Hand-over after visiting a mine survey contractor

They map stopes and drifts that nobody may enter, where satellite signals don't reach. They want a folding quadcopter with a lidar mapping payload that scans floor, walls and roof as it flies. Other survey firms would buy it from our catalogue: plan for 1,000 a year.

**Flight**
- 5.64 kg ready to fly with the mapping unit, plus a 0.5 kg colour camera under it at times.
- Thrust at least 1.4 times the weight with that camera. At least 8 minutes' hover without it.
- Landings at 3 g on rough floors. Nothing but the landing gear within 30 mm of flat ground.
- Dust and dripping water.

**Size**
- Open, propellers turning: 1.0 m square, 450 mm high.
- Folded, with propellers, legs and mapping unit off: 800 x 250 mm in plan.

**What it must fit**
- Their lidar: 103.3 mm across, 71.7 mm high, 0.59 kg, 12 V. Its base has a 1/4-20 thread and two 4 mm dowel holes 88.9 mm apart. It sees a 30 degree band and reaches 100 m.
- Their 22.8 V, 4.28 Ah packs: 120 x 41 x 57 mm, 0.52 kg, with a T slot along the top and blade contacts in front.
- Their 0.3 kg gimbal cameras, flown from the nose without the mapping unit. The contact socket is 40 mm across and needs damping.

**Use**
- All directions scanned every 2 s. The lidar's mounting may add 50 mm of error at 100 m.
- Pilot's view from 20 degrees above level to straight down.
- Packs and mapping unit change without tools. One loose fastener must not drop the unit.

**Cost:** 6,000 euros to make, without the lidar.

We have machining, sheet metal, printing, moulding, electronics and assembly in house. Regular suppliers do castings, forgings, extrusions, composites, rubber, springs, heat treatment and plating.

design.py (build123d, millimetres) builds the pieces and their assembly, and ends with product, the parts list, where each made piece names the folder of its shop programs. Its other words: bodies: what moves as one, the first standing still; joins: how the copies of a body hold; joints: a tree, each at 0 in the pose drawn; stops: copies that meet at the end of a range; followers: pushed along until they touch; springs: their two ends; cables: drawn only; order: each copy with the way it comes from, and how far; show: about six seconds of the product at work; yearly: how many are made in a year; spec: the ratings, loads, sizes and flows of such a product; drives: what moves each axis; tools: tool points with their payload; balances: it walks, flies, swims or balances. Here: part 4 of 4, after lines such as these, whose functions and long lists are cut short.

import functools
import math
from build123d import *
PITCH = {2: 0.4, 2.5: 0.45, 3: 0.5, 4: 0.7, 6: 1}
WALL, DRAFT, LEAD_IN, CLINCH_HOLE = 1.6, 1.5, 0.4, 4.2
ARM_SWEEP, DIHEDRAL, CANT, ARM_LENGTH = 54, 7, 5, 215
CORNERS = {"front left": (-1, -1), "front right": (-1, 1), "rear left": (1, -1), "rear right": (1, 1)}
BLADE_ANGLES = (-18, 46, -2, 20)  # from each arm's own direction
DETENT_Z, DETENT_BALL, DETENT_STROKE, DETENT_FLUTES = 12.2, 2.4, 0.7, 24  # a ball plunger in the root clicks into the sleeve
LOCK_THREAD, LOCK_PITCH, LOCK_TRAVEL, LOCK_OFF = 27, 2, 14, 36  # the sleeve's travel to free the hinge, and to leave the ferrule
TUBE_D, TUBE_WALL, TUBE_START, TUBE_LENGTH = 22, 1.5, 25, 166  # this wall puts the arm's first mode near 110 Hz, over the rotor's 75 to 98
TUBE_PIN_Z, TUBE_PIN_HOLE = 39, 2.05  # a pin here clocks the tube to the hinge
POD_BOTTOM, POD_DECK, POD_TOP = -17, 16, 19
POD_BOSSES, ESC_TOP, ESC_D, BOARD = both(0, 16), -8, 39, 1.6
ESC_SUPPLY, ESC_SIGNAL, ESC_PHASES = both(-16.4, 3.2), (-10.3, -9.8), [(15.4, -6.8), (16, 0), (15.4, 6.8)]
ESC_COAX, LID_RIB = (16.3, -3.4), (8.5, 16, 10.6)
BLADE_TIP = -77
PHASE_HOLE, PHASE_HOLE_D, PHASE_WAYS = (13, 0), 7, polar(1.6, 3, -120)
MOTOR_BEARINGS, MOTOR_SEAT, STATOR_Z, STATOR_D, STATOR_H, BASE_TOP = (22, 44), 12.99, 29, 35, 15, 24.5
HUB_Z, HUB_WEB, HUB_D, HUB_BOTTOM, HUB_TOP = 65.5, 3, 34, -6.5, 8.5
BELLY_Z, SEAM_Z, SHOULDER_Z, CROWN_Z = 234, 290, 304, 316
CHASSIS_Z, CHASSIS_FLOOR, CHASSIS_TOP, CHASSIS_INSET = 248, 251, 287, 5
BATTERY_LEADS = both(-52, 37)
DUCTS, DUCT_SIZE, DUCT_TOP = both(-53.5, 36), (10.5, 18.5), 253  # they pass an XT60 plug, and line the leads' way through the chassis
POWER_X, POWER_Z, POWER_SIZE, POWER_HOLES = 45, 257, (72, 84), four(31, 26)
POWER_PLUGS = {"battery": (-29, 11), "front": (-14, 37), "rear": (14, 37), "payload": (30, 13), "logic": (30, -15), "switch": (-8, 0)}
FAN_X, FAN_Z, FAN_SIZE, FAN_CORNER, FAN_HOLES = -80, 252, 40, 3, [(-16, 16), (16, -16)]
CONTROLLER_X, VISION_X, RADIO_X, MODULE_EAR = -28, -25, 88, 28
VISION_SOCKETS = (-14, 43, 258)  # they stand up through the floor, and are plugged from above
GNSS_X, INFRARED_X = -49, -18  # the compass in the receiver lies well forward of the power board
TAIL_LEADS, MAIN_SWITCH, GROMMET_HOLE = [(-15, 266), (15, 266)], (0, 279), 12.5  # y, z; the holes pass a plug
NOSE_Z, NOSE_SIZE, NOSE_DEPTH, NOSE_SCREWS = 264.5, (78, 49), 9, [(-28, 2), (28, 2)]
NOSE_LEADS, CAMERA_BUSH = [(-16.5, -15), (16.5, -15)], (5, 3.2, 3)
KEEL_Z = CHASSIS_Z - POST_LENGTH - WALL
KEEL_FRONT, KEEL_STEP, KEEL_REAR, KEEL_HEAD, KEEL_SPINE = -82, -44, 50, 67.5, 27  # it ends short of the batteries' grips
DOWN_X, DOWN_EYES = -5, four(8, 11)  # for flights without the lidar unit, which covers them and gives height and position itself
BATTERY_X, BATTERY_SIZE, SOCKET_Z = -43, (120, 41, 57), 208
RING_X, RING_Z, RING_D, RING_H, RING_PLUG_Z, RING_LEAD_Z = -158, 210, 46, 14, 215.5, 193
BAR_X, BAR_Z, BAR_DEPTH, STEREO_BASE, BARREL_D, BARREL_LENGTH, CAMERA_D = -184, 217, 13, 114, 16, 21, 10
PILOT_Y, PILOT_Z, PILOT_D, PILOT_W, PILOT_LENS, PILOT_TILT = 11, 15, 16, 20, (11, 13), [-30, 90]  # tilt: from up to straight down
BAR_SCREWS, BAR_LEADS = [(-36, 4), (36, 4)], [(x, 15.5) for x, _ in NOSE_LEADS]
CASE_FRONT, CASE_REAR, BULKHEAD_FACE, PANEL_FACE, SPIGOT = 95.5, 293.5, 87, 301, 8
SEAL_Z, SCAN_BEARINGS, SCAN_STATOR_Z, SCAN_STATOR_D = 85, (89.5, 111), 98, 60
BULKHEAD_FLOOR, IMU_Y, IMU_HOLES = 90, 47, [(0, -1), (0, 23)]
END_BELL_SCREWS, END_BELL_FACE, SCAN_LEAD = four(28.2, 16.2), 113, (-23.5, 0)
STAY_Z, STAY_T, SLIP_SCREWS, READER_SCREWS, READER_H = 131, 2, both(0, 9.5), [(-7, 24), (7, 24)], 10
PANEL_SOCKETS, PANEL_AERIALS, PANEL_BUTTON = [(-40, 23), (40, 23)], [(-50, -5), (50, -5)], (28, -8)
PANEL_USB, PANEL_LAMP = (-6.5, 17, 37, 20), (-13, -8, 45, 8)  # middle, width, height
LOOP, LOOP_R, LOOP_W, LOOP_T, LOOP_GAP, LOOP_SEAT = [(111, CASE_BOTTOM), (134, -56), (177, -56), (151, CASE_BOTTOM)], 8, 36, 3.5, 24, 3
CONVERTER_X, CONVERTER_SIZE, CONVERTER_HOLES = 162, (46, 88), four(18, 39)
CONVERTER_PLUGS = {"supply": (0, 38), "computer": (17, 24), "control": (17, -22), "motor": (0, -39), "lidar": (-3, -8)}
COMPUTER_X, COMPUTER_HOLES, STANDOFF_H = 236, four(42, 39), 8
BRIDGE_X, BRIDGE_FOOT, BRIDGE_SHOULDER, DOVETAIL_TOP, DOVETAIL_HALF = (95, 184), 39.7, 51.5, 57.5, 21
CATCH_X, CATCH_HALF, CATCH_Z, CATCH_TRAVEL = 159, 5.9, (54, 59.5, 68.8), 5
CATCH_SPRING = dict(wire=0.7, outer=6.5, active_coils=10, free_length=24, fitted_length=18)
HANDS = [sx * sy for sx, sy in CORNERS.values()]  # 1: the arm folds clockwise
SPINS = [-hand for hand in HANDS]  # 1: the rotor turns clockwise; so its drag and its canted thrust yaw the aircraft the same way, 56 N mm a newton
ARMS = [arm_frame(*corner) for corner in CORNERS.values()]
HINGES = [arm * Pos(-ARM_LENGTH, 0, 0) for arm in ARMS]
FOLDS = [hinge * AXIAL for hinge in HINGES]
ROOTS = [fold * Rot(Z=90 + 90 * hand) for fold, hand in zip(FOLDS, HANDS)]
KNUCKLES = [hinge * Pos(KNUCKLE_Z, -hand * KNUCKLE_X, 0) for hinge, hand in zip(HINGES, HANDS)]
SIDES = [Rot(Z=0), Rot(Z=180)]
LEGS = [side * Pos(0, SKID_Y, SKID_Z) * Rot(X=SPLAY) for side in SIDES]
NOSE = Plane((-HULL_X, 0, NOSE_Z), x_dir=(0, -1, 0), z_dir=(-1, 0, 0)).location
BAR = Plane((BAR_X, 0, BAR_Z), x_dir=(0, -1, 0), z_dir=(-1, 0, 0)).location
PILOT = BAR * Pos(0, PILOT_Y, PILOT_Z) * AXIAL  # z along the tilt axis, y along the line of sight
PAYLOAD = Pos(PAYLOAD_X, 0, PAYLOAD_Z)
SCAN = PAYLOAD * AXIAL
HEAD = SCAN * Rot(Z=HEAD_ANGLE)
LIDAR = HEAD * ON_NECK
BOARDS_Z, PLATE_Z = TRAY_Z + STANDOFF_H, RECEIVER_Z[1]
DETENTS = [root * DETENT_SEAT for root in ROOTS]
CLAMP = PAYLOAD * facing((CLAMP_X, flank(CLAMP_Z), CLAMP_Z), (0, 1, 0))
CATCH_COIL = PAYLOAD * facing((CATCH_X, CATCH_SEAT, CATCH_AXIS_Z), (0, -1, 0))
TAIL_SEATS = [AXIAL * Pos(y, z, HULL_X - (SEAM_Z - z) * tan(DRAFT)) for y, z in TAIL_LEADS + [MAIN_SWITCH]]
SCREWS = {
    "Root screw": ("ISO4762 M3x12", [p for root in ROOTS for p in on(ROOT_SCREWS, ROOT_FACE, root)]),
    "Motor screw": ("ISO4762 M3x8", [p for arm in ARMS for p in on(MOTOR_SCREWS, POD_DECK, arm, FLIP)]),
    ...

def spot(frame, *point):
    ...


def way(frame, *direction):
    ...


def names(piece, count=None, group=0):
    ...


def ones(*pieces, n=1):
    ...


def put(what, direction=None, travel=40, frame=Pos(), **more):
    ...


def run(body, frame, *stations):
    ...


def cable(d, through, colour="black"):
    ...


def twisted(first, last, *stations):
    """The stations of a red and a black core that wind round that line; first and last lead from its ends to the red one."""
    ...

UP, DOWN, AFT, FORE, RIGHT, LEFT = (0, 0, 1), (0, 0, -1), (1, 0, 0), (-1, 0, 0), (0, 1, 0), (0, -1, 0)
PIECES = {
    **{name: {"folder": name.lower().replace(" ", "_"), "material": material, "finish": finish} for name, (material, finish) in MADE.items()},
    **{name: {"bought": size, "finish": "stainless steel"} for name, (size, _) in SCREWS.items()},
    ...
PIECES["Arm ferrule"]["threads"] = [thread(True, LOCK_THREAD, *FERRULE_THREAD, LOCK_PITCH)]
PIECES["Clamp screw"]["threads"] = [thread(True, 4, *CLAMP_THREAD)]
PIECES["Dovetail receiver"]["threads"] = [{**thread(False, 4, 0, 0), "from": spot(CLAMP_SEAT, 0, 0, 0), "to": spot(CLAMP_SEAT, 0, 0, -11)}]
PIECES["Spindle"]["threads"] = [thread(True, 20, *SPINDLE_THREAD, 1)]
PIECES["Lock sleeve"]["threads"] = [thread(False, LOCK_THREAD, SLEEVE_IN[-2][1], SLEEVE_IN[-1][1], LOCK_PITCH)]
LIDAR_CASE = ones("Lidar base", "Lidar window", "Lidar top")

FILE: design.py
PANEL_PARTS = ones("USB socket", "Light bar", "Power button", "Serial connector", "Supply connector") + names("Aerial", 2)
BODIES = {
    "fuselage": ["Chassis-1"],
    "pilot camera": ones("Pilot camera", "Tilt servo shaft"),
    "catch": ["Catch-1"],
    "clamp": ["Clamp screw-1"],
    "payload": ones("Dovetail bridge", "Payload case", "Bulkhead", "End bell", "Rear panel", "Camera bracket", "Lip seal", "Scan stator", "Encoder reader",
                    "Slip ring stay", "Slip ring body", "Inertial sensor", "Tray", "Converter board", "Computer", "Fan seal", "Case filter", "Lead bush")
    + ["Fan-2"] + names("Fan screw", 2, 1) + PANEL_PARTS + names("Scan bearing outer", 2) + names("Stay post", 2) + names("Standoff", 8) + names("Clinch nut", 2)
    + names("Case insert", 6)
    + [c for kind in ("Bridge", "Stop", "Case", "Tray", "Tab", "Bracket", "Board", "End bell", "Stay", "Slip ring", "Reader", "Sensor") for c in names(f"{kind} screw")],
    "lidar head": ones("Spindle", "Scan rotor", "Encoder ring", "Locknut", "Slip ring rotor", "Lidar neck", "Lidar cradle", "Neck dowel", "Neck bush",
                       "Lidar screw", "Lidar cap", "Lidar dowel", "Diamond pin")
    + LIDAR_CASE + names("Scan bearing inner", 2) + names("Neck screw") + names("Cradle screw") + names("Strap screw") + ["Lidar strap-1"],
    "lidar rotor": ["Lidar rotor-1"],
}
JOINS = [
    ["Damping pad-1", "Chassis-1", "glue"], ["Flight controller-1", "Damping pad-1", "glue"], ["Satellite receiver-1", "Top shell-1", "glue"],
    ["Infrared sensor-1", "Top shell-1", "glue"], ["Tilt servo-1", "Vision bar-1", "glue"], ["Downward sensor-1", "Keel-1", "glue"],
    ["Pilot camera-1", "Tilt servo shaft-1", "glue"], ["Gimbal socket-1", "Gimbal carrier-1", "glue"], ["Neck bush-1", "Lidar neck-1", "glue"],
    ["Lip seal-1", "Bulkhead-1", "press"], ["Scan stator-1", "Bulkhead-1", "glue"],
    ["Scan bearing outer-1", "Bulkhead-1", "press"], ["Scan bearing outer-2", "End bell-1", "press"],
    ["Scan rotor-1", "Spindle-1", "glue"], ["Slip ring rotor-1", "Spindle-1", "glue"], ["Neck dowel-1", "Lidar cradle-1", "press"],
    ["Lidar cap-1", "Lidar top-1", "glue"], ["USB socket-1", "Rear panel-1", "glue"], ["Light bar-1", "Rear panel-1", "glue"],
    ["Scan bearing inner-1", "Spindle-1", "press"], ["Encoder ring-1", "Spindle-1", "glue"], ["Lead bush-1", "End bell-1", "glue"],
    ["Edge strip-1", "Chassis-1", "glue"], ["Main switch-1", "Lower shell-1", "snap"], ["Grommet-3", "Keel-1", "snap"], ["Fan seal-1", "Fan-2", "glue"],
    ["Nose filter-1", "Nose shell-1", "glue"], ["Case filter-1", "Payload case-1", "glue"],
    ["Scan bearing inner-2", "Spindle-1", "glue"],  # it slides while the locknut sets the preload; retaining compound then holds it
    *[[c, "Vision bar-1", "glue"] for c in names("Stereo camera", 2)],  # bonded in a jig that sets their axes parallel
    *[[c, wall, "glue"] for k, wall in enumerate(ones("Vision cover", "Nose shell")) for c in names("Camera bush", 2, k)],
    *[[c, "Lidar cradle-1", "press"] for c in ones("Lidar dowel", "Diamond pin")],
    *[[c, "Tray-1", "press"] for c in names("Standoff", 8) + names("Clinch nut", 2)],  # self-clinched: the sheet flows into their grooves
    *[[c, "Payload case-1", "press"] for c in names("Case insert", 6)],
    *[[c, "Mount plate-1", "snap"] for c in names("Isolator", 4)],
    *[[c, other, "snap"] for c in names("Damper ball", 4) for other in ones("Gimbal frame", "Gimbal carrier")],
]
JOINTS = [
    {"name": "pilot tilt", "type": "hinge", "on": "fuselage", "moves": "pilot camera", "at": spot(PILOT, 0, 0, 0), "axis": LEFT, "range": PILOT_TILT},
    {"name": "catch", "type": "slide", "on": "fuselage", "moves": "catch", "at": spot(CATCH_COIL, 0, 0, 0), "axis": LEFT, "range": [0, CATCH_TRAVEL]},
    {"name": "clamp", "type": "screw", "on": "fuselage", "moves": "clamp", "at": spot(CLAMP, 0, 0, 8), "axis": RIGHT, "pitch": PITCH[4],
     "range": [0, 360 * 20], "comes_out": True},  # two turns free the dovetail; a nylon patch on the thread keeps it from turning by itself
    {"name": "quick release", "type": "slide", "on": "fuselage", "moves": "payload", "at": spot(PAYLOAD, CATCH_X, 0, DOVETAIL_TOP), "axis": FORE,
     "range": [0, 260], "after": {"clamp": 720, "catch": CATCH_TRAVEL}, "comes_out": True,
     "holds_by": ones("Catch", "Dovetail bridge")},  # its two leads are unplugged first
    {"name": "lidar carrier", "type": "hinge", "on": "payload", "moves": "lidar head", "at": spot(SCAN, 0, 0, SCAN_STATOR_Z), "axis": AFT},
    {"name": "lidar spin", "type": "hinge", "on": "lidar head", "moves": "lidar rotor", "at": spot(LIDAR, 0, 0, 25), "axis": way(LIDAR, *UP)},
]
STOPS = [{"joint": "quick release", "at": 0, "between": ones("Stop screw", "Dovetail receiver")},
         {"joint": "clamp", "at": 0, "between": ones("Clamp screw", "Dovetail bridge")},
         {"joint": "catch", "at": 0, "between": ones("Catch", "Dovetail bridge")},
         {"joint": "catch", "at": CATCH_TRAVEL, "between": ones("Catch", "Dovetail receiver")}]
DRIVES = [{"joint": "lidar carrier", "by": ones("Scan stator", "Scan rotor"), "rated": 0.2, "peak": 0.5, "speed": 180},
          {"joint": "lidar spin", "by": ones("Lidar base", "Lidar rotor"), "rated": 0.02, "peak": 0.04, "speed": 7200},
          {"joint": "pilot tilt", "by": ones("Tilt servo", "Tilt servo shaft"), "rated": 0.004, "peak": 0.01, "speed": 180}]

# Rails: 22.8 V, 85 A peak, from two batteries through their blade sockets to the power board. Each battery has its own over-current cut-out, and
# reports to the flight controller by a data lead. On the board each passes an ideal diode with soft start, so that neither charges the other and an
# empty bay's blades are dead; the main switch shuts both off. From the power board: 22.8 V, fused at 30 A, to each speed controller (red and black
# core), which measures its current by a shunt and its heat by a thermistor, holds 20 A, feeds its stator by three phase leads and lights the pod's
# lamp; 5 V 3 A, behind a 2 A fuse, to the flight controller, which passes it on with data to radio, satellite receiver, infrared sensor, fan and
# vision processor, and that by a lead each to both stereo cameras, the pilot camera, its tilt servo (0.1 A, with its own driver), the downward
# sensor and the gimbal socket; 22.8 V, fused at 5 A, to the payload, which also has a serial link.
# In the payload the converter board fuses the supply at 8 A, passes it to the computer and makes 12 V 3 A: 0.7 A through the slip ring for the
# lidar, and for its own motor driver (2.5 A peak) the scan motor's 0.8 A at rated torque, or the 2 A that its winding draws when stalled. The
# computer's 5 V feeds encoder, inertial sensor, fan and panel. There is no wired stop: the radio's stop command cuts the throttle signal of all four
# controllers, the main switch the whole supply, and the payload's button disables the scan driver.
CABLES = []
ORDER = []
FOLLOWERS = []
POWER_TOP, CONVERTER_TOP, CONTROLLER_TOP = POWER_Z + BOARD, BOARDS_Z + BOARD, CHASSIS_FLOOR + 20
OVER_RIB = CHASSIS_TOP + 6  # the leads cross the rib on its edge strip

for k, (corner, (sx, sy)) in enumerate(CORNERS.items()):
    n, arm, hinge, fold, hand, spin = k + 1, ARMS[k], HINGES[k], FOLDS[k], HANDS[k], SPINS[k]
    limb, sense = f"{corner} arm", f"{'CW' if spin > 0 else 'CCW'}-{k // 2 + 1}"
    blades, lock, own = f"Propeller {sense}", f"Propeller lock {sense}", functools.partial(ones, n=n)
    inner, outer, washers = (names(piece, 2, k) for piece in ("Motor bearing inner", "Motor bearing outer", "Friction washer"))
    BODIES[limb] = (own("Arm ferrule", "Arm tube", "Motor pod", "Lamp lens", "Speed controller", "Antenna housing", "Link antenna", "Motor base", "Motor stator")
                    + own("Ferrule bush", "Tube pin", "Lead seal", "Heat sink", "Thermal pad", "Clocking screw") + outer + washers
                    + names("Motor screw", 4, k) + names("Lid screw", 2, k) + names("Pod screw", 2, k))
    BODIES[f"{corner} detent"] = own("Detent ball")
    BODIES[f"{corner} sleeve"] = own("Lock sleeve")
    BODIES[f"{corner} rotor"] = (own("Motor bell", "Magnet ring", "Motor shaft", "Shaft clip", "Propeller spring")
                                 + inner + names("Lock screw", 3, k) + [lock, blades])
    JOINS += [[*own("Arm tube", "Arm ferrule"), "glue"], [*own("Motor pod", "Arm tube"), "clamp"], [*own("Lamp lens", "Motor pod"), "glue"],
              [*own("Link antenna", "Antenna housing"), "glue"], [*own("Motor stator", "Motor base"), "glue"], [*own("Magnet ring", "Motor bell"), "glue"],
              [*own("Root bush"), "Chassis-1", "glue"], [*own("Ferrule bush", "Arm ferrule"), "glue"], [*own("Lead seal", "Motor base"), "glue"],
              [*own("Motor shaft", "Motor bell"), "press"], [*own("Detent case", "Hinge root"), "press"], [*own("Tube pin", "Arm ferrule"), "glue"],
              [*own("Heat sink", "Antenna housing"), "glue"], [*own("Thermal pad", "Heat sink"), "glue"],
              [blades, lock, "snap"],  # a bayonet whose spring holds it behind a detent
              *[[c, *own("Motor base"), "press"] for c in outer], [*own("Shaft clip", "Motor shaft"), "snap"],
              *[[c, *own("Motor shaft"), "glue"] for c in inner]]  # a sliding fit with demountable retaining compound
    unlocked = 360 * LOCK_TRAVEL / LOCK_PITCH
    JOINTS += [
        {"name": f"{corner} fold", "type": "hinge", "on": "fuselage", "moves": limb, "at": spot(KNUCKLES[k], 0, 0, 0), "axis": way(hinge, 0, 0, -hand),
         "range": [0, ARM_SWEEP], "after": {f"{corner} lock": unlocked, f"{corner} rotor": spin * BLADE_ANGLES[k]}, "holds_by": own("Lock sleeve", "Hinge root")},
        {"name": f"{corner} lock", "type": "screw", "on": limb, "moves": f"{corner} sleeve", "at": spot(fold, 0, 0, TUBE_START), "axis": way(fold, *UP),
         "pitch": LOCK_PITCH, "range": [0, 360 * LOCK_OFF / LOCK_PITCH], "holds_by": own("Detent ball", "Lock sleeve"),
         "comes_out": True},  # it leaves its thread, then slides, captive on the tube
        {"name": f"{corner} rotor", "type": "hinge", "on": limb, "moves": f"{corner} rotor", "at": spot(arm, 0, 0, STATOR_Z), "axis": way(arm, 0, 0, -spin)},
        {"name": f"{corner} detent", "type": "slide", "on": "fuselage", "moves": f"{corner} detent", "at": spot(DETENTS[k], 0, 0, 0),
         "axis": way(DETENTS[k], *DOWN), "range": [0, DETENT_STROKE]},
    ]
    FOLLOWERS += [{"joint": f"{corner} detent", "between": own("Detent ball", "Lock sleeve"), "toward": -1}]
    STOPS += [{"joint": f"{corner} fold", "at": end, "between": own("Arm ferrule", "Hinge root")} for end in (0, ARM_SWEEP)]
    # Hover takes about 4500 rpm, 0.34 N m and 12 A; the controller's 20 A give 5900 rpm and 26 N of thrust.
    DRIVES += [{"joint": f"{corner} rotor", "by": own("Motor stator", "Magnet ring"), "rated": 0.4, "peak": 0.58, "speed": 35400}]

    def through_fold(y, z):
        """From the root's bush into the ferrule's; folding draws up to 21 mm from the bow inside the fuselage."""
        return run("fuselage", hinge, ((-18, y, z), AFT)) + run(limb, hinge, ((0, y, z), AFT), ((TUBE_PIN_Z, y, z), AFT))

    x, y = POWER_X + POWER_PLUGS[corner.split()[0]][0], sy * POWER_PLUGS[corner.split()[0]][1]
    line = ([((x - 17, sy * 40, OVER_RIB), FORE), ((-4, sy * 42, OVER_RIB), FORE), ((-48, sy * 41, 281), (-1, -0.3 * sy, -0.3)), ((-72, sy * 28, 273), (-1, -0.2 * sy, -0.2))]
            if sx < 0 else [((x + 6, sy * 24, 288), (0.3, -sy, 0)), ((x + 19, sy * 17, 277), (0.8, 0.3 * sy, -0.7))])
    cores = twisted((-1.4 * sy, 0, 0), Vector(way(hinge, *RIGHT)) * 1.4, ((x, y, 275), UP), *line, (spot(hinge, -30, 0, -1.5), way(hinge, *AFT)))
    for side, colour, core, (ex, ey) in zip((1, -1), ("red", "black"), cores, ESC_SUPPLY):
        CABLES.append(cable(2.6, run("fuselage", Pos(), ((x - 2.5 * side * sy, y, POWER_TOP), UP), *core) + through_fold(3.2 * side, -1.5)
                            + run(limb, arm, ((ex - 10, ey, 1), AFT), ((ex, ey, ESC_TOP), DOWN)), colour))
    signal = ([((CONTROLLER_X - 24, sy * 8, 269), FORE), ((-61, sy * 7, 280), (-0.1, 0, 1)), ((-72, sy * 7, 294), FORE), ((-82, sy * 13, 282), (0, 0.6 * sy, -1))]
              if sx < 0 else [((CONTROLLER_X + 12, sy * 5, CONTROLLER_TOP), UP), ((0, sy * 5, OVER_RIB + 7), (1, 0, 0.7)), ((32, sy * 6, 308), AFT),
                              ((62, sy * 8, 282), (1, 0, -0.6))])
    CABLES.append(cable(1.8, run("fuselage", Pos(), *signal) + run("fuselage", hinge, ((-32, -2.5, 3.5), AFT)) + through_fold(-2.5, 3)
                        + run(limb, arm, ((-24, -2.5, 4.5), AFT), ((-14, -7.5, 2.5), (0.7, -0.5, -0.6)), ((*ESC_SIGNAL, ESC_TOP), DOWN)), "grey"))  # throttle signal
    coax = ([((RADIO_X - 2, sy * 12, CHASSIS_Z), UP), ((86, sy * 9, 282), UP), ((60, sy * 14, 298), FORE), ((0, sy * 30, OVER_RIB - 2), FORE),
             ((-62, sy * 20, 279), (-1, 0, -0.2))] if sx < 0 else
            [((RADIO_X + 4, sy * 16, CHASSIS_Z), UP), ((101, sy * 19, 274), UP), ((93, sy * 20, 283), FORE), ((85, sy * 27, 276), (-0.3, sy, -0.7))])
    CABLES.append(cable(1.1, run("fuselage", Pos(), *coax) + run("fuselage", hinge, ((-30, 2.5, 3.5), AFT)) + through_fold(2.5, 3)
                        + run(limb, arm, ((-24, 2, 4.5), AFT), ((-9, 1, 9.5), AFT), ((11, ESC_COAX[1], -0.5), (1, 0, -0.4)), ((*ESC_COAX, ESC_TOP), DOWN),
                              ((*ESC_COAX, POD_BOTTOM + 4), DOWN), ((15, 0, BLADE_TIP + WALL + 50), DOWN))))
    for end, (dx, dy) in zip(ESC_PHASES, PHASE_WAYS):
        CABLES.append(cable(1.8, run(limb, arm, ((*end, ESC_TOP), UP), *[((PHASE_HOLE[0] + dx, dy, z), UP) for z in (POD_DECK - 2, STATOR_Z - 2.5)])))

    ORDER += [
        {"group": f"bell {n}", "steps": [put(own("Motor bell")), put(own("Motor shaft"), DOWN, 40, arm), put(own("Magnet ring"), DOWN, 30, arm),
                                         put(own("Propeller spring"), UP, 20, arm), put(lock, UP, 20, arm),
                                         put(names("Lock screw", 3, k), UP, 25, arm)]},
        {"group": f"motor {n}", "steps": [put(own("Motor base")), put([outer[0], inner[0]], DOWN, 15, arm), put([outer[1], inner[1]], UP, 15, arm),
                                          put(own("Lead seal", "Motor stator"), UP, 30, arm), put(f"@bell {n}", UP, 40, arm),
                                          put(own("Shaft clip"), DOWN, 10, arm)]},
        {"group": f"antenna {n}", "steps": [put(own("Antenna housing")), put(own("Link antenna"), UP, 70, arm), put(own("Heat sink"), UP, 20, arm),
                                            put(own("Thermal pad"), UP, 10, arm)]},
        {"group": f"pod {n}", "steps": [put(own("Motor pod")), put(f"@motor {n}", UP, 20, arm), put(names("Motor screw", 4, k), DOWN, 45, arm),
                                        put(own("Lamp lens"), AFT, 10, arm), put(own("Speed controller"), DOWN, 20, arm),
                                        put(f"@antenna {n}", DOWN, 20, arm), put(names("Lid screw", 2, k), DOWN, 20, arm)]},
        {"group": limb, "steps": [put(own("Arm ferrule")), put(own("Ferrule bush", "Arm tube"), AFT, 45, arm), put(own("Tube pin"), LEFT, 10, ROOTS[k]),
                                  put(own("Lock sleeve"), AFT, 190, arm), put(f"@pod {n}", AFT, 50, arm), put(own("Clocking screw"), DOWN, 15, arm),
                                  put(names("Pod screw", 2, k), LEFT, 15, arm),
                                  *[put(c, side, 10, arm) for c, side in zip(washers, (UP, DOWN))]]},  # grease keeps them on the lug until the pin is in
        {"group": f"root {n}", "steps": [put(own("Hinge root")), put(own("Detent case", "Detent ball"), UP, 10, DETENTS[k])]},
    ]

for k, leg in enumerate(LEGS):
    own, caps = functools.partial(ones, n=k + 1), names("Skid cap", 2, k)
    JOINS += [[*own("Leg socket", "Leg strut"), "clamp"], [*own("Leg strut", "Tee fitting"), "glue"], [*own("Skid", "Tee fitting"), "glue"],
              *[[cap, *own("Skid"), "press"] for cap in caps], [*own("Battery", "Battery rail"), "snap"],
              [*own("Leg key", "Leg socket"), "press"], [*own("Battery socket"), "Keel-1", "glue"], [*own("Grommet"), "Lower shell-1", "snap"]]
    ORDER += [{"group": f"leg {k + 1}", "steps": [put(own("Tee fitting")), put(own("Skid"), AFT, 200, leg), put(own("Leg strut"), UP, 30, leg),
                                                  put(caps[0], AFT, 30, leg), put(caps[1], FORE, 30, leg)]},
              {"group": f"socket {k + 1}", "steps": [put(own("Leg socket")), put(own("Leg key"), LEFT, 15, SIDES[k])]}]

PLUG = {name: (CONVERTER_X + x, y, CONVERTER_TOP) for name, (x, y) in CONVERTER_PLUGS.items()}
OUTLET = {name: (POWER_X + x, y, POWER_TOP) for name, (x, y) in POWER_PLUGS.items()}
SOCKET_TOP = SOCKET_Z + 20


def vision_socket(dx, dy):
    return (VISION_SOCKETS[0] + dx, VISION_SOCKETS[1] + dy, VISION_SOCKETS[2]), DOWN


def service_loop(x, y, z, reach, drop=32, step=15):
    """A lead of the rear panel hangs in a loop beside the computer, so that it is plugged with the panel held off the case."""
    return [((x, y, z), FORE), ((x - step, y + reach / 2, z - drop / 2), (0, reach, -drop)), ((x - 2 * step, y + reach, z - drop), FORE),
            ((x - 3 * step, y + reach / 2, z - drop / 2), (0, -reach, drop)), ((x - 4 * step, y, z), FORE)]


for (x, y), s in zip(BATTERY_LEADS, (1, -1)):
    end = (OUTLET["battery"][0], s * OUTLET["battery"][1])
    cores = twisted((0, 1.9, 0), (0, 1.9, 0), ((x, y, SOCKET_TOP + 5), UP), ((x, y, DUCT_TOP + 2), UP), ((x + 12, s * 30, 274), (0.8, -0.5 * s, 0.6)),
                    ((1, s * 15, OVER_RIB + 3), (1, -0.2 * s, 0)), ((*end, 280), DOWN))
    for side, colour, core in zip((1, -1), ("red", "black"), cores):
        CABLES.append(cable(3.6, run("fuselage", Pos(), ((x, y + 2.2 * side, SOCKET_TOP), UP), *core, ((end[0], end[1] + 3.6 * side, POWER_TOP), DOWN)), colour))
    CABLES.append(cable(1.2, run("fuselage", Pos(), *[((x + 2, y + 5.5 * s, z), UP) for z in (SOCKET_TOP, DUCT_TOP)], ((x + 10, s * 21, 259), (0, -s, 0))), "grey"))
for (y, z), (py, pz), start in zip(TAIL_LEADS, PANEL_SOCKETS, (
        [((CONTROLLER_X + 8, 0, CONTROLLER_TOP), UP), ((0, 0, OVER_RIB), AFT), ((66, -2, 292), AFT)],
        [(OUTLET["payload"], UP), ((*OUTLET["payload"][:2], 274), UP), ((90, 9, 287), AFT)])):  # serial link and supply
    CABLES.append(cable(4, run("fuselage", Pos(), *start, ((114, y, z), AFT), ((128, y, z), AFT), ((178, y, 215), (0.5, 0, -1)))
                        + run("payload", PAYLOAD, ((352, py, pz + 26), DOWN), ((PANEL_FACE + 25, py, pz), FORE)), "grey"))
CABLES += [cable(d, run("fuselage", Pos(), *stations)) for d, *stations in [
    (2, (OUTLET["logic"], UP), ((60, -24, 280), (-1, -0.3, 0.6)), ((0, -24, OVER_RIB - 2), FORE), ((CONTROLLER_X + 14, -18, CONTROLLER_TOP), DOWN)),
    (1.5, (OUTLET["switch"], UP), ((52, 2, MAIN_SWITCH[1] - 2), AFT), ((TAIL_SEATS[2].position.X - 14, *MAIN_SWITCH), AFT)),
    (2, ((CONTROLLER_X - 6, 0, CONTROLLER_TOP), UP), ((GNSS_X - 8, 0, 286), (-0.3, 0, 1)), ((GNSS_X + 10, 0, CROWN_Z - WALL - 9), UP)),
    (1.5, ((CONTROLLER_X, 4, CONTROLLER_TOP), UP), ((CONTROLLER_X - 8, 4, 288), UP), ((INFRARED_X, 4, CROWN_Z - WALL - 6), UP)),
    (1.5, ((CONTROLLER_X - 24, 0, 260), FORE), ((FAN_X + 20, 0, 260), FORE)),
    (1.5, ((-14, -21, 262), LEFT), ((-14, -38, 250), DOWN), ((-5, -36, 243.5), AFT), ((45, -31, 243.5), AFT), ((RADIO_X - 18, -12, 243), AFT)),
    (1.5, ((-11.5, 21, 264), RIGHT), ((-11.5, 32, 266), RIGHT), vision_socket(2.5, -4.5)),
    (2, ((DOWN_X - 10, 8, KEEL_Z + WALL + 10), UP), ((-49, 19, 216), (-0.4, 0.4, 1)), ((-51, 28.5, BELLY_Z), UP), ((-51, 29, DUCT_TOP), UP),
     ((-39, 38, 262), (0.7, 0.7, 0.2)), ((-24, 47, 265), AFT), vision_socket(-2.5, 4.5)),
    (4, ((RING_X + 12, 0, RING_PLUG_Z), AFT), ((RING_X + RING_D / 2, 0, RING_PLUG_Z), AFT), ((-121, 0, 202), (0.6, 0, -1)), ((-104, 0, 190), AFT),
     ((KEEL_FRONT - 7, 0, RING_LEAD_Z), AFT), ((KEEL_FRONT + 6, 0, RING_LEAD_Z), AFT), ((-57, 16, 210), (0.2, 0.6, 1)), ((-55.5, 29.5, BELLY_Z), UP),
     ((-55.5, 29.5, DUCT_TOP), UP), ((-57, 43, 270), (0.3, 1, 0.2)), ((-27, 50, 272), AFT), vision_socket(2.5, 3)),
]]
for s, (x, y), (_, low), lane in zip((-1, 1), BAR_LEADS, NOSE_LEADS, (0, -3)):  # two leads leave each half of the vision bar, and bow to the nose
    eye = [((s * STEREO_BASE / 2, 0, BARREL_LENGTH - WALL - 8), DOWN), ((s * 50, 2, 6), (-s, 0.5, 0)), ((s * 36, 9.5, 6), (-s, 0.4, 0)),
           ((s * 23, 14, 5.5), (-s, 0.3, -0.2))]
    middle = ([((-PILOT_W / 2, PILOT_Y, PILOT_Z), FORE), ((-13.5, PILOT_Y, PILOT_Z), FORE), ((-18, 12, 10), DOWN)] if s < 0 else
              [((x - 0.7, PILOT_Y + 2, PILOT_Z - 6), DOWN)])
    for inside, aside, rise in ((eye, 0.7 * s, 0), (middle, -0.7 * s, 1.5)):
        CABLES.append(cable(1.2, run("fuselage", BAR, *inside, *[((x + aside, y, z), DOWN) for z in (0, -4, -20)])
                            + run("fuselage", NOSE, *[((x + aside, low, z), DOWN) for z in (NOSE_DEPTH + 3, NOSE_DEPTH - 2)])
                            + run("fuselage", Pos(), ((-114, -0.7 * x - aside, 258 + rise), (1, 0.4 * s, 1)), ((-92, 19 + lane, 268 + rise), (1, 0.3, 0)),
                                  ((-64, 22 + lane, 267 + rise), AFT), ((-36, 27 + lane, 264 + rise), (1, 0.4, 0)),
                                  ((-22, 39 + lane, 265 + rise), (1, 0.7, 0)), vision_socket(rise - 3.2, 1.5 * lane))))

CABLES += [cable(d, run("payload", PAYLOAD, *stations)) for d, *stations in [
    (3, ((PANEL_FACE - 11, *PANEL_SOCKETS[1]), FORE), *service_loop(270, *PANEL_SOCKETS[1], 13), ((185, 38, 23), FORE), (PLUG["supply"], DOWN)),
    (2.4, ((PANEL_FACE - 11, *PANEL_SOCKETS[0]), FORE), *service_loop(270, *PANEL_SOCKETS[0], -13), ((196, -32, CONVERTER_TOP), DOWN)),
    (2.6, (PLUG["computer"], UP), ((187.5, 24, 2), AFT), ((196, 24, CONVERTER_TOP), DOWN)),
    (2.4, (PLUG["control"], UP), ((187.5, -22, 2), AFT), ((196, -22, CONVERTER_TOP), DOWN)),
    (2.4, (PLUG["motor"], UP), ((146, -32, 4), FORE), ((120, *SCAN_LEAD), FORE), ((SCAN_STATOR_Z + 7.7, *SCAN_LEAD), FORE)),
    (2.4, (PLUG["lidar"], UP), ((STAY_Z + STAY_T + 2, -2, 0), FORE)),
    (2.4, ((STAY_Z + STAY_T + 2, 2, 2), AFT), ((180, 0, 9), AFT), ((196, 0, CONVERTER_TOP), DOWN)),
    (2, ((END_BELL_FACE + READER_H, 0, 25), AFT), ((175, -8, 25), AFT), ((196, -8, CONVERTER_TOP), DOWN)),
    (2, ((BULKHEAD_FLOOR + 9, IMU_Y, 8), AFT), ((135, 42, 8), AFT), ((180, 10, 12), AFT), ((196, 10, CONVERTER_TOP), DOWN)),
    (2.4, ((PANEL_FACE - 13, *PANEL_USB[:2]), FORE), ((270, -2, 21), (-1, 0.5, 0)), ((264, 10, 18), (0.2, 1, -0.4)), ((277, 18, CONVERTER_TOP), DOWN)),
    (1.5, ((COMPUTER_X + 20, -12, CONVERTER_TOP + 17), AFT), ((267, -12, CONVERTER_TOP + 17), AFT), ((274, -12, 0), DOWN), ((274, -12, CONVERTER_TOP), DOWN)),
    *[(d, ((PANEL_FACE - deep, y, z), FORE), ((PANEL_FACE - deep - 5, y + 3 * s, z + 10), UP), ((278, (y + end) / 2, 24), (-0.4, end - y, 0)),
       ((278, end, 12), DOWN), ((278, end, CONVERTER_TOP), DOWN))  # these four are plugged at the mouth, and their loops folded in
      for d, deep, (y, z), s, end in ((1.2, 6, PANEL_LAMP[:2], -1, -26), (1.2, 12, PANEL_BUTTON, -1, 8), (1.1, 6, PANEL_AERIALS[0], 0, -32), (1.1, 6, PANEL_AERIALS[1], 0, 32))],
]]
CABLES.append(cable(2.4, run("lidar head", HEAD, ((0, 0, 100), DOWN), ((0, 0, 77), DOWN), ((9, 0, 68), AFT), ((20, 0, 68), AFT), ((28, 0, 60), DOWN))))

ORDER += [
    {"group": "keel", "steps": [put("Keel-1"), put("Downward sensor-1", UP, 60), put(names("Battery socket", 2), UP)]},
    {"group": "cover", "steps": [put("Top shell-1"), put(ones("Satellite receiver", "Infrared sensor"), DOWN)]},
    {"group": "nose", "steps": [put("Nose shell-1"), put(names("Camera bush", 2, 1), FORE), put("Nose filter-1", FORE, 15)]},
    {"group": "pilot camera", "steps": [put(ones("Tilt servo", "Tilt servo shaft")), put("Pilot camera-1", RIGHT, 15)]},
    {"group": "vision bar", "steps": [put("Vision bar-1"), put(names("Stereo camera", 2), AFT), put("@pilot camera", AFT), put("Vision cover-1", AFT),
                                      put(names("Camera bush", 2), AFT)]},
    {"group": "gimbal carrier", "steps": [put("Gimbal carrier-1"), put("Gimbal socket-1", DOWN), put("@vision bar", FORE), put(names("Bar screw"), AFT, 25)]},
    {"group": "gimbal mount", "steps": [put("Gimbal frame-1"), put(names("Gimbal brace", 2), UP), put(names("Brace screw"), FORE),
                                        put(names("Damper ball", 4), DOWN), put("@gimbal carrier", DOWN)]},
    {"group": "catch", "steps": [put("Catch-1"), put("Catch spring-1", LEFT)]},
    {"group": "plate", "steps": [put("Mount plate-1"), put(names("Isolator", 4), UP), put(names("Isolator sleeve", 4), UP)]},
    {"group": "payload mount", "steps": [put("Dovetail receiver-1"), put("@catch", UP), put("@plate", UP), put("Doubler-1", UP), put(names("Receiver screw"), UP)]},
    {"group": "lidar", "steps": [put(LIDAR_CASE + ["Lidar rotor-1"]), put("Lidar cap-1", UP, 20, LIDAR)]},
    {"group": "cradle", "steps": [put("Lidar cradle-1"), put(ones("Lidar dowel", "Diamond pin", "Neck dowel"), UP, 15, LIDAR), put("@lidar", UP, 20, LIDAR),
                                  put("Lidar screw-1", DOWN, 20, LIDAR)]},
    {"group": "scan drive", "steps": [
        put("Bulkhead-1"), put(ones("Scan bearing outer", "Scan bearing inner"), FORE), put("Lip seal-1", FORE), put("Scan stator-1", AFT),
        put("Spindle-1", FORE, 60), put("Scan rotor-1", AFT), put("End bell-1", AFT), put("Lead bush-1", AFT),
        put(names("End bell screw") + names("Stay post", 2), AFT),
        put(ones("Scan bearing outer", "Scan bearing inner", n=2), AFT), put("Encoder ring-1", AFT), put("Locknut-1", AFT),
        put(ones("Encoder reader", "Inertial sensor"), AFT), put(names("Reader screw") + names("Sensor screw"), AFT), put("Slip ring stay-1", AFT),
        put(names("Stay screw"), AFT), put(ones("Slip ring body", "Slip ring rotor"), AFT), put(names("Slip ring screw"), AFT),
        put("Lidar neck-1", FORE), put(names("Neck screw") + ["Neck bush-1"], FORE), put("Lidar strap-1", UP, 70, LIDAR),
        put(names("Strap screw")[:2], RIGHT, 15, HEAD), put(names("Strap screw")[2:], LEFT, 15, HEAD)]},
    {"group": "tray", "steps": [put("Tray-1"), put(names("Standoff", 8), DOWN), put(names("Clinch nut", 2), DOWN)]},
    {"group": "case", "steps": [put("Payload case-1"), put(names("Case insert", 4), DOWN, 10), put(names("Case insert", 2, 2), UP, 10),
                               put("Case filter-1", UP, 15)]},
    {"group": "panel", "steps": [put("Rear panel-1"), put(PANEL_PARTS, AFT)]},
    {"group": "payload", "steps": [  # drive and boards are wired in the open, and the case slides over them
        put("@scan drive"), put("@tray", AFT), put(names("Tab screw"), AFT), put(ones("Converter board", "Computer"), UP), put(names("Board screw"), UP),
        put("Fan-2", UP), put(names("Fan screw", 2, 1), UP), put("Fan seal-1", UP),
        put("@case", AFT, 200), put("Dovetail bridge-1", UP), put(names("Bridge screw") + names("Stop screw"), UP),
        put(names("Tray screw"), DOWN), put("Camera bracket-1", DOWN), put(names("Bracket screw"), DOWN), put("@panel", AFT),
        *[put(c, UP, 15, place) for c, place in zip(names("Case screw"), SCREWS["Case screw"][1])],
        put("@cradle", DOWN, 110, LIDAR), put(names("Cradle screw"), DOWN, 20, LIDAR)]},
    put("Chassis-1"),
    *[step for k, side in enumerate(SIDES) for step in (put(f"@socket {k + 1}", RIGHT, 20, side), put(names("Socket screw", 4, k), RIGHT, 15, side))],
    *[step for k, arm in enumerate(ARMS) for step in (
        put(f"Root bush-{k + 1}", AFT, 20, arm), put(f"@root {k + 1}", AFT, 20, arm), put(names("Root screw", 4, k), AFT, 45, arm))],
    put(names("Belly post", 4), DOWN), put(names("Post nut", 4), UP),
    put(ones("Power board", "Damping pad", "Fan", "Edge strip"), UP), put("Flight controller-1", UP), put(names("Power board screw") + names("Fan screw", 2), UP),
    put(ones("Vision processor", "Radio"), DOWN), put(names("Module screw"), DOWN),
    put("Lower shell-1", DOWN, 120), put(names("Battery rail", 2), DOWN), put(names("Rail screw"), DOWN), put(names("Grommet", 2) + ["Main switch-1"], AFT),
    put("@nose", FORE), put("@gimbal mount", FORE, 60), put(names("Nose screw"), FORE), put(names("Chin screw"), DOWN),
    put("@keel", DOWN, 70), put("Grommet-3", FORE, 15),  # the keel's plugs go up the ducts, and all are plugged from above before the cover goes on
    put("@payload mount", DOWN, 20), put(names("Isolator washer", 4), DOWN, 20), put(names("Isolator screw"), DOWN, 30),
    *[step for k, (corner, arm, hand) in enumerate(zip(CORNERS, ARMS, HANDS)) for step in (
        put(f"@{corner} arm", AFT, 40, arm), put(f"Hinge pin-{k + 1}", UP, 35, arm), put(f"Hinge clip-{k + 1}", (0, -hand, 0), 15, arm))],
    put("@cover", UP), put(names("Cover screw"), UP),
    *[step for k, leg in enumerate(LEGS) for step in (put(f"@leg {k + 1}", DOWN, 40, leg), put(f"Leg clamp screw-{k + 1}", AFT, 20, leg))],
    put("@payload", FORE, 100, aside={"Catch-1": [0, -CATCH_TRAVEL, 0]}), put("Clamp screw-1", RIGHT, 30), put(names("Battery", 2), AFT, 140),
    *[put(BODIES[f"{corner} rotor"][-1], UP, 20, arm, turn={"at": spot(arm, 0, 0, HUB_Z), "axis": way(arm, 0, 0, -spin), "angle": 60})
      for corner, arm, spin in zip(CORNERS, ARMS, SPINS)],
]


def flight(turns, scan, tilt):
    return {**{f"{corner} rotor": 360 * turns for corner in CORNERS}, "lidar carrier": scan, "lidar spin": 360 * turns, "pilot tilt": tilt}


product = {
    "name": "Quadcopter with lidar mapping payload",
    "yearly": 1000,
    "pieces": PIECES, "bodies": BODIES, "joins": JOINS, "joints": JOINTS, "stops": STOPS, "drives": DRIVES,
    "followers": FOLLOWERS,
    "springs": [{"copy": "Catch spring-1", "from": ["catch", spot(CATCH_COIL, 0, 0, 0)], "to": ["fuselage", spot(CATCH_COIL, 0, 0, CATCH_SPRING["fitted_length"])]}],
    "cables": CABLES, "order": ORDER,
    "tools": [{"on": "Camera bracket-1", "at": spot(PAYLOAD, 150, 0, LOOP[1][1]), "payload_kg": 0.5}],
    "balances": True,
    "show": [{"move": flight(1, 180, PILOT_TILT[0]), "seconds": 2}, {"move": flight(5, 450, PILOT_TILT[1]), "seconds": 2, "steady": True},
             {"move": flight(9, 720, 0), "seconds": 2, "steady": True}],
    "spec": {"grams": 5640, "volts": 22.8},
}
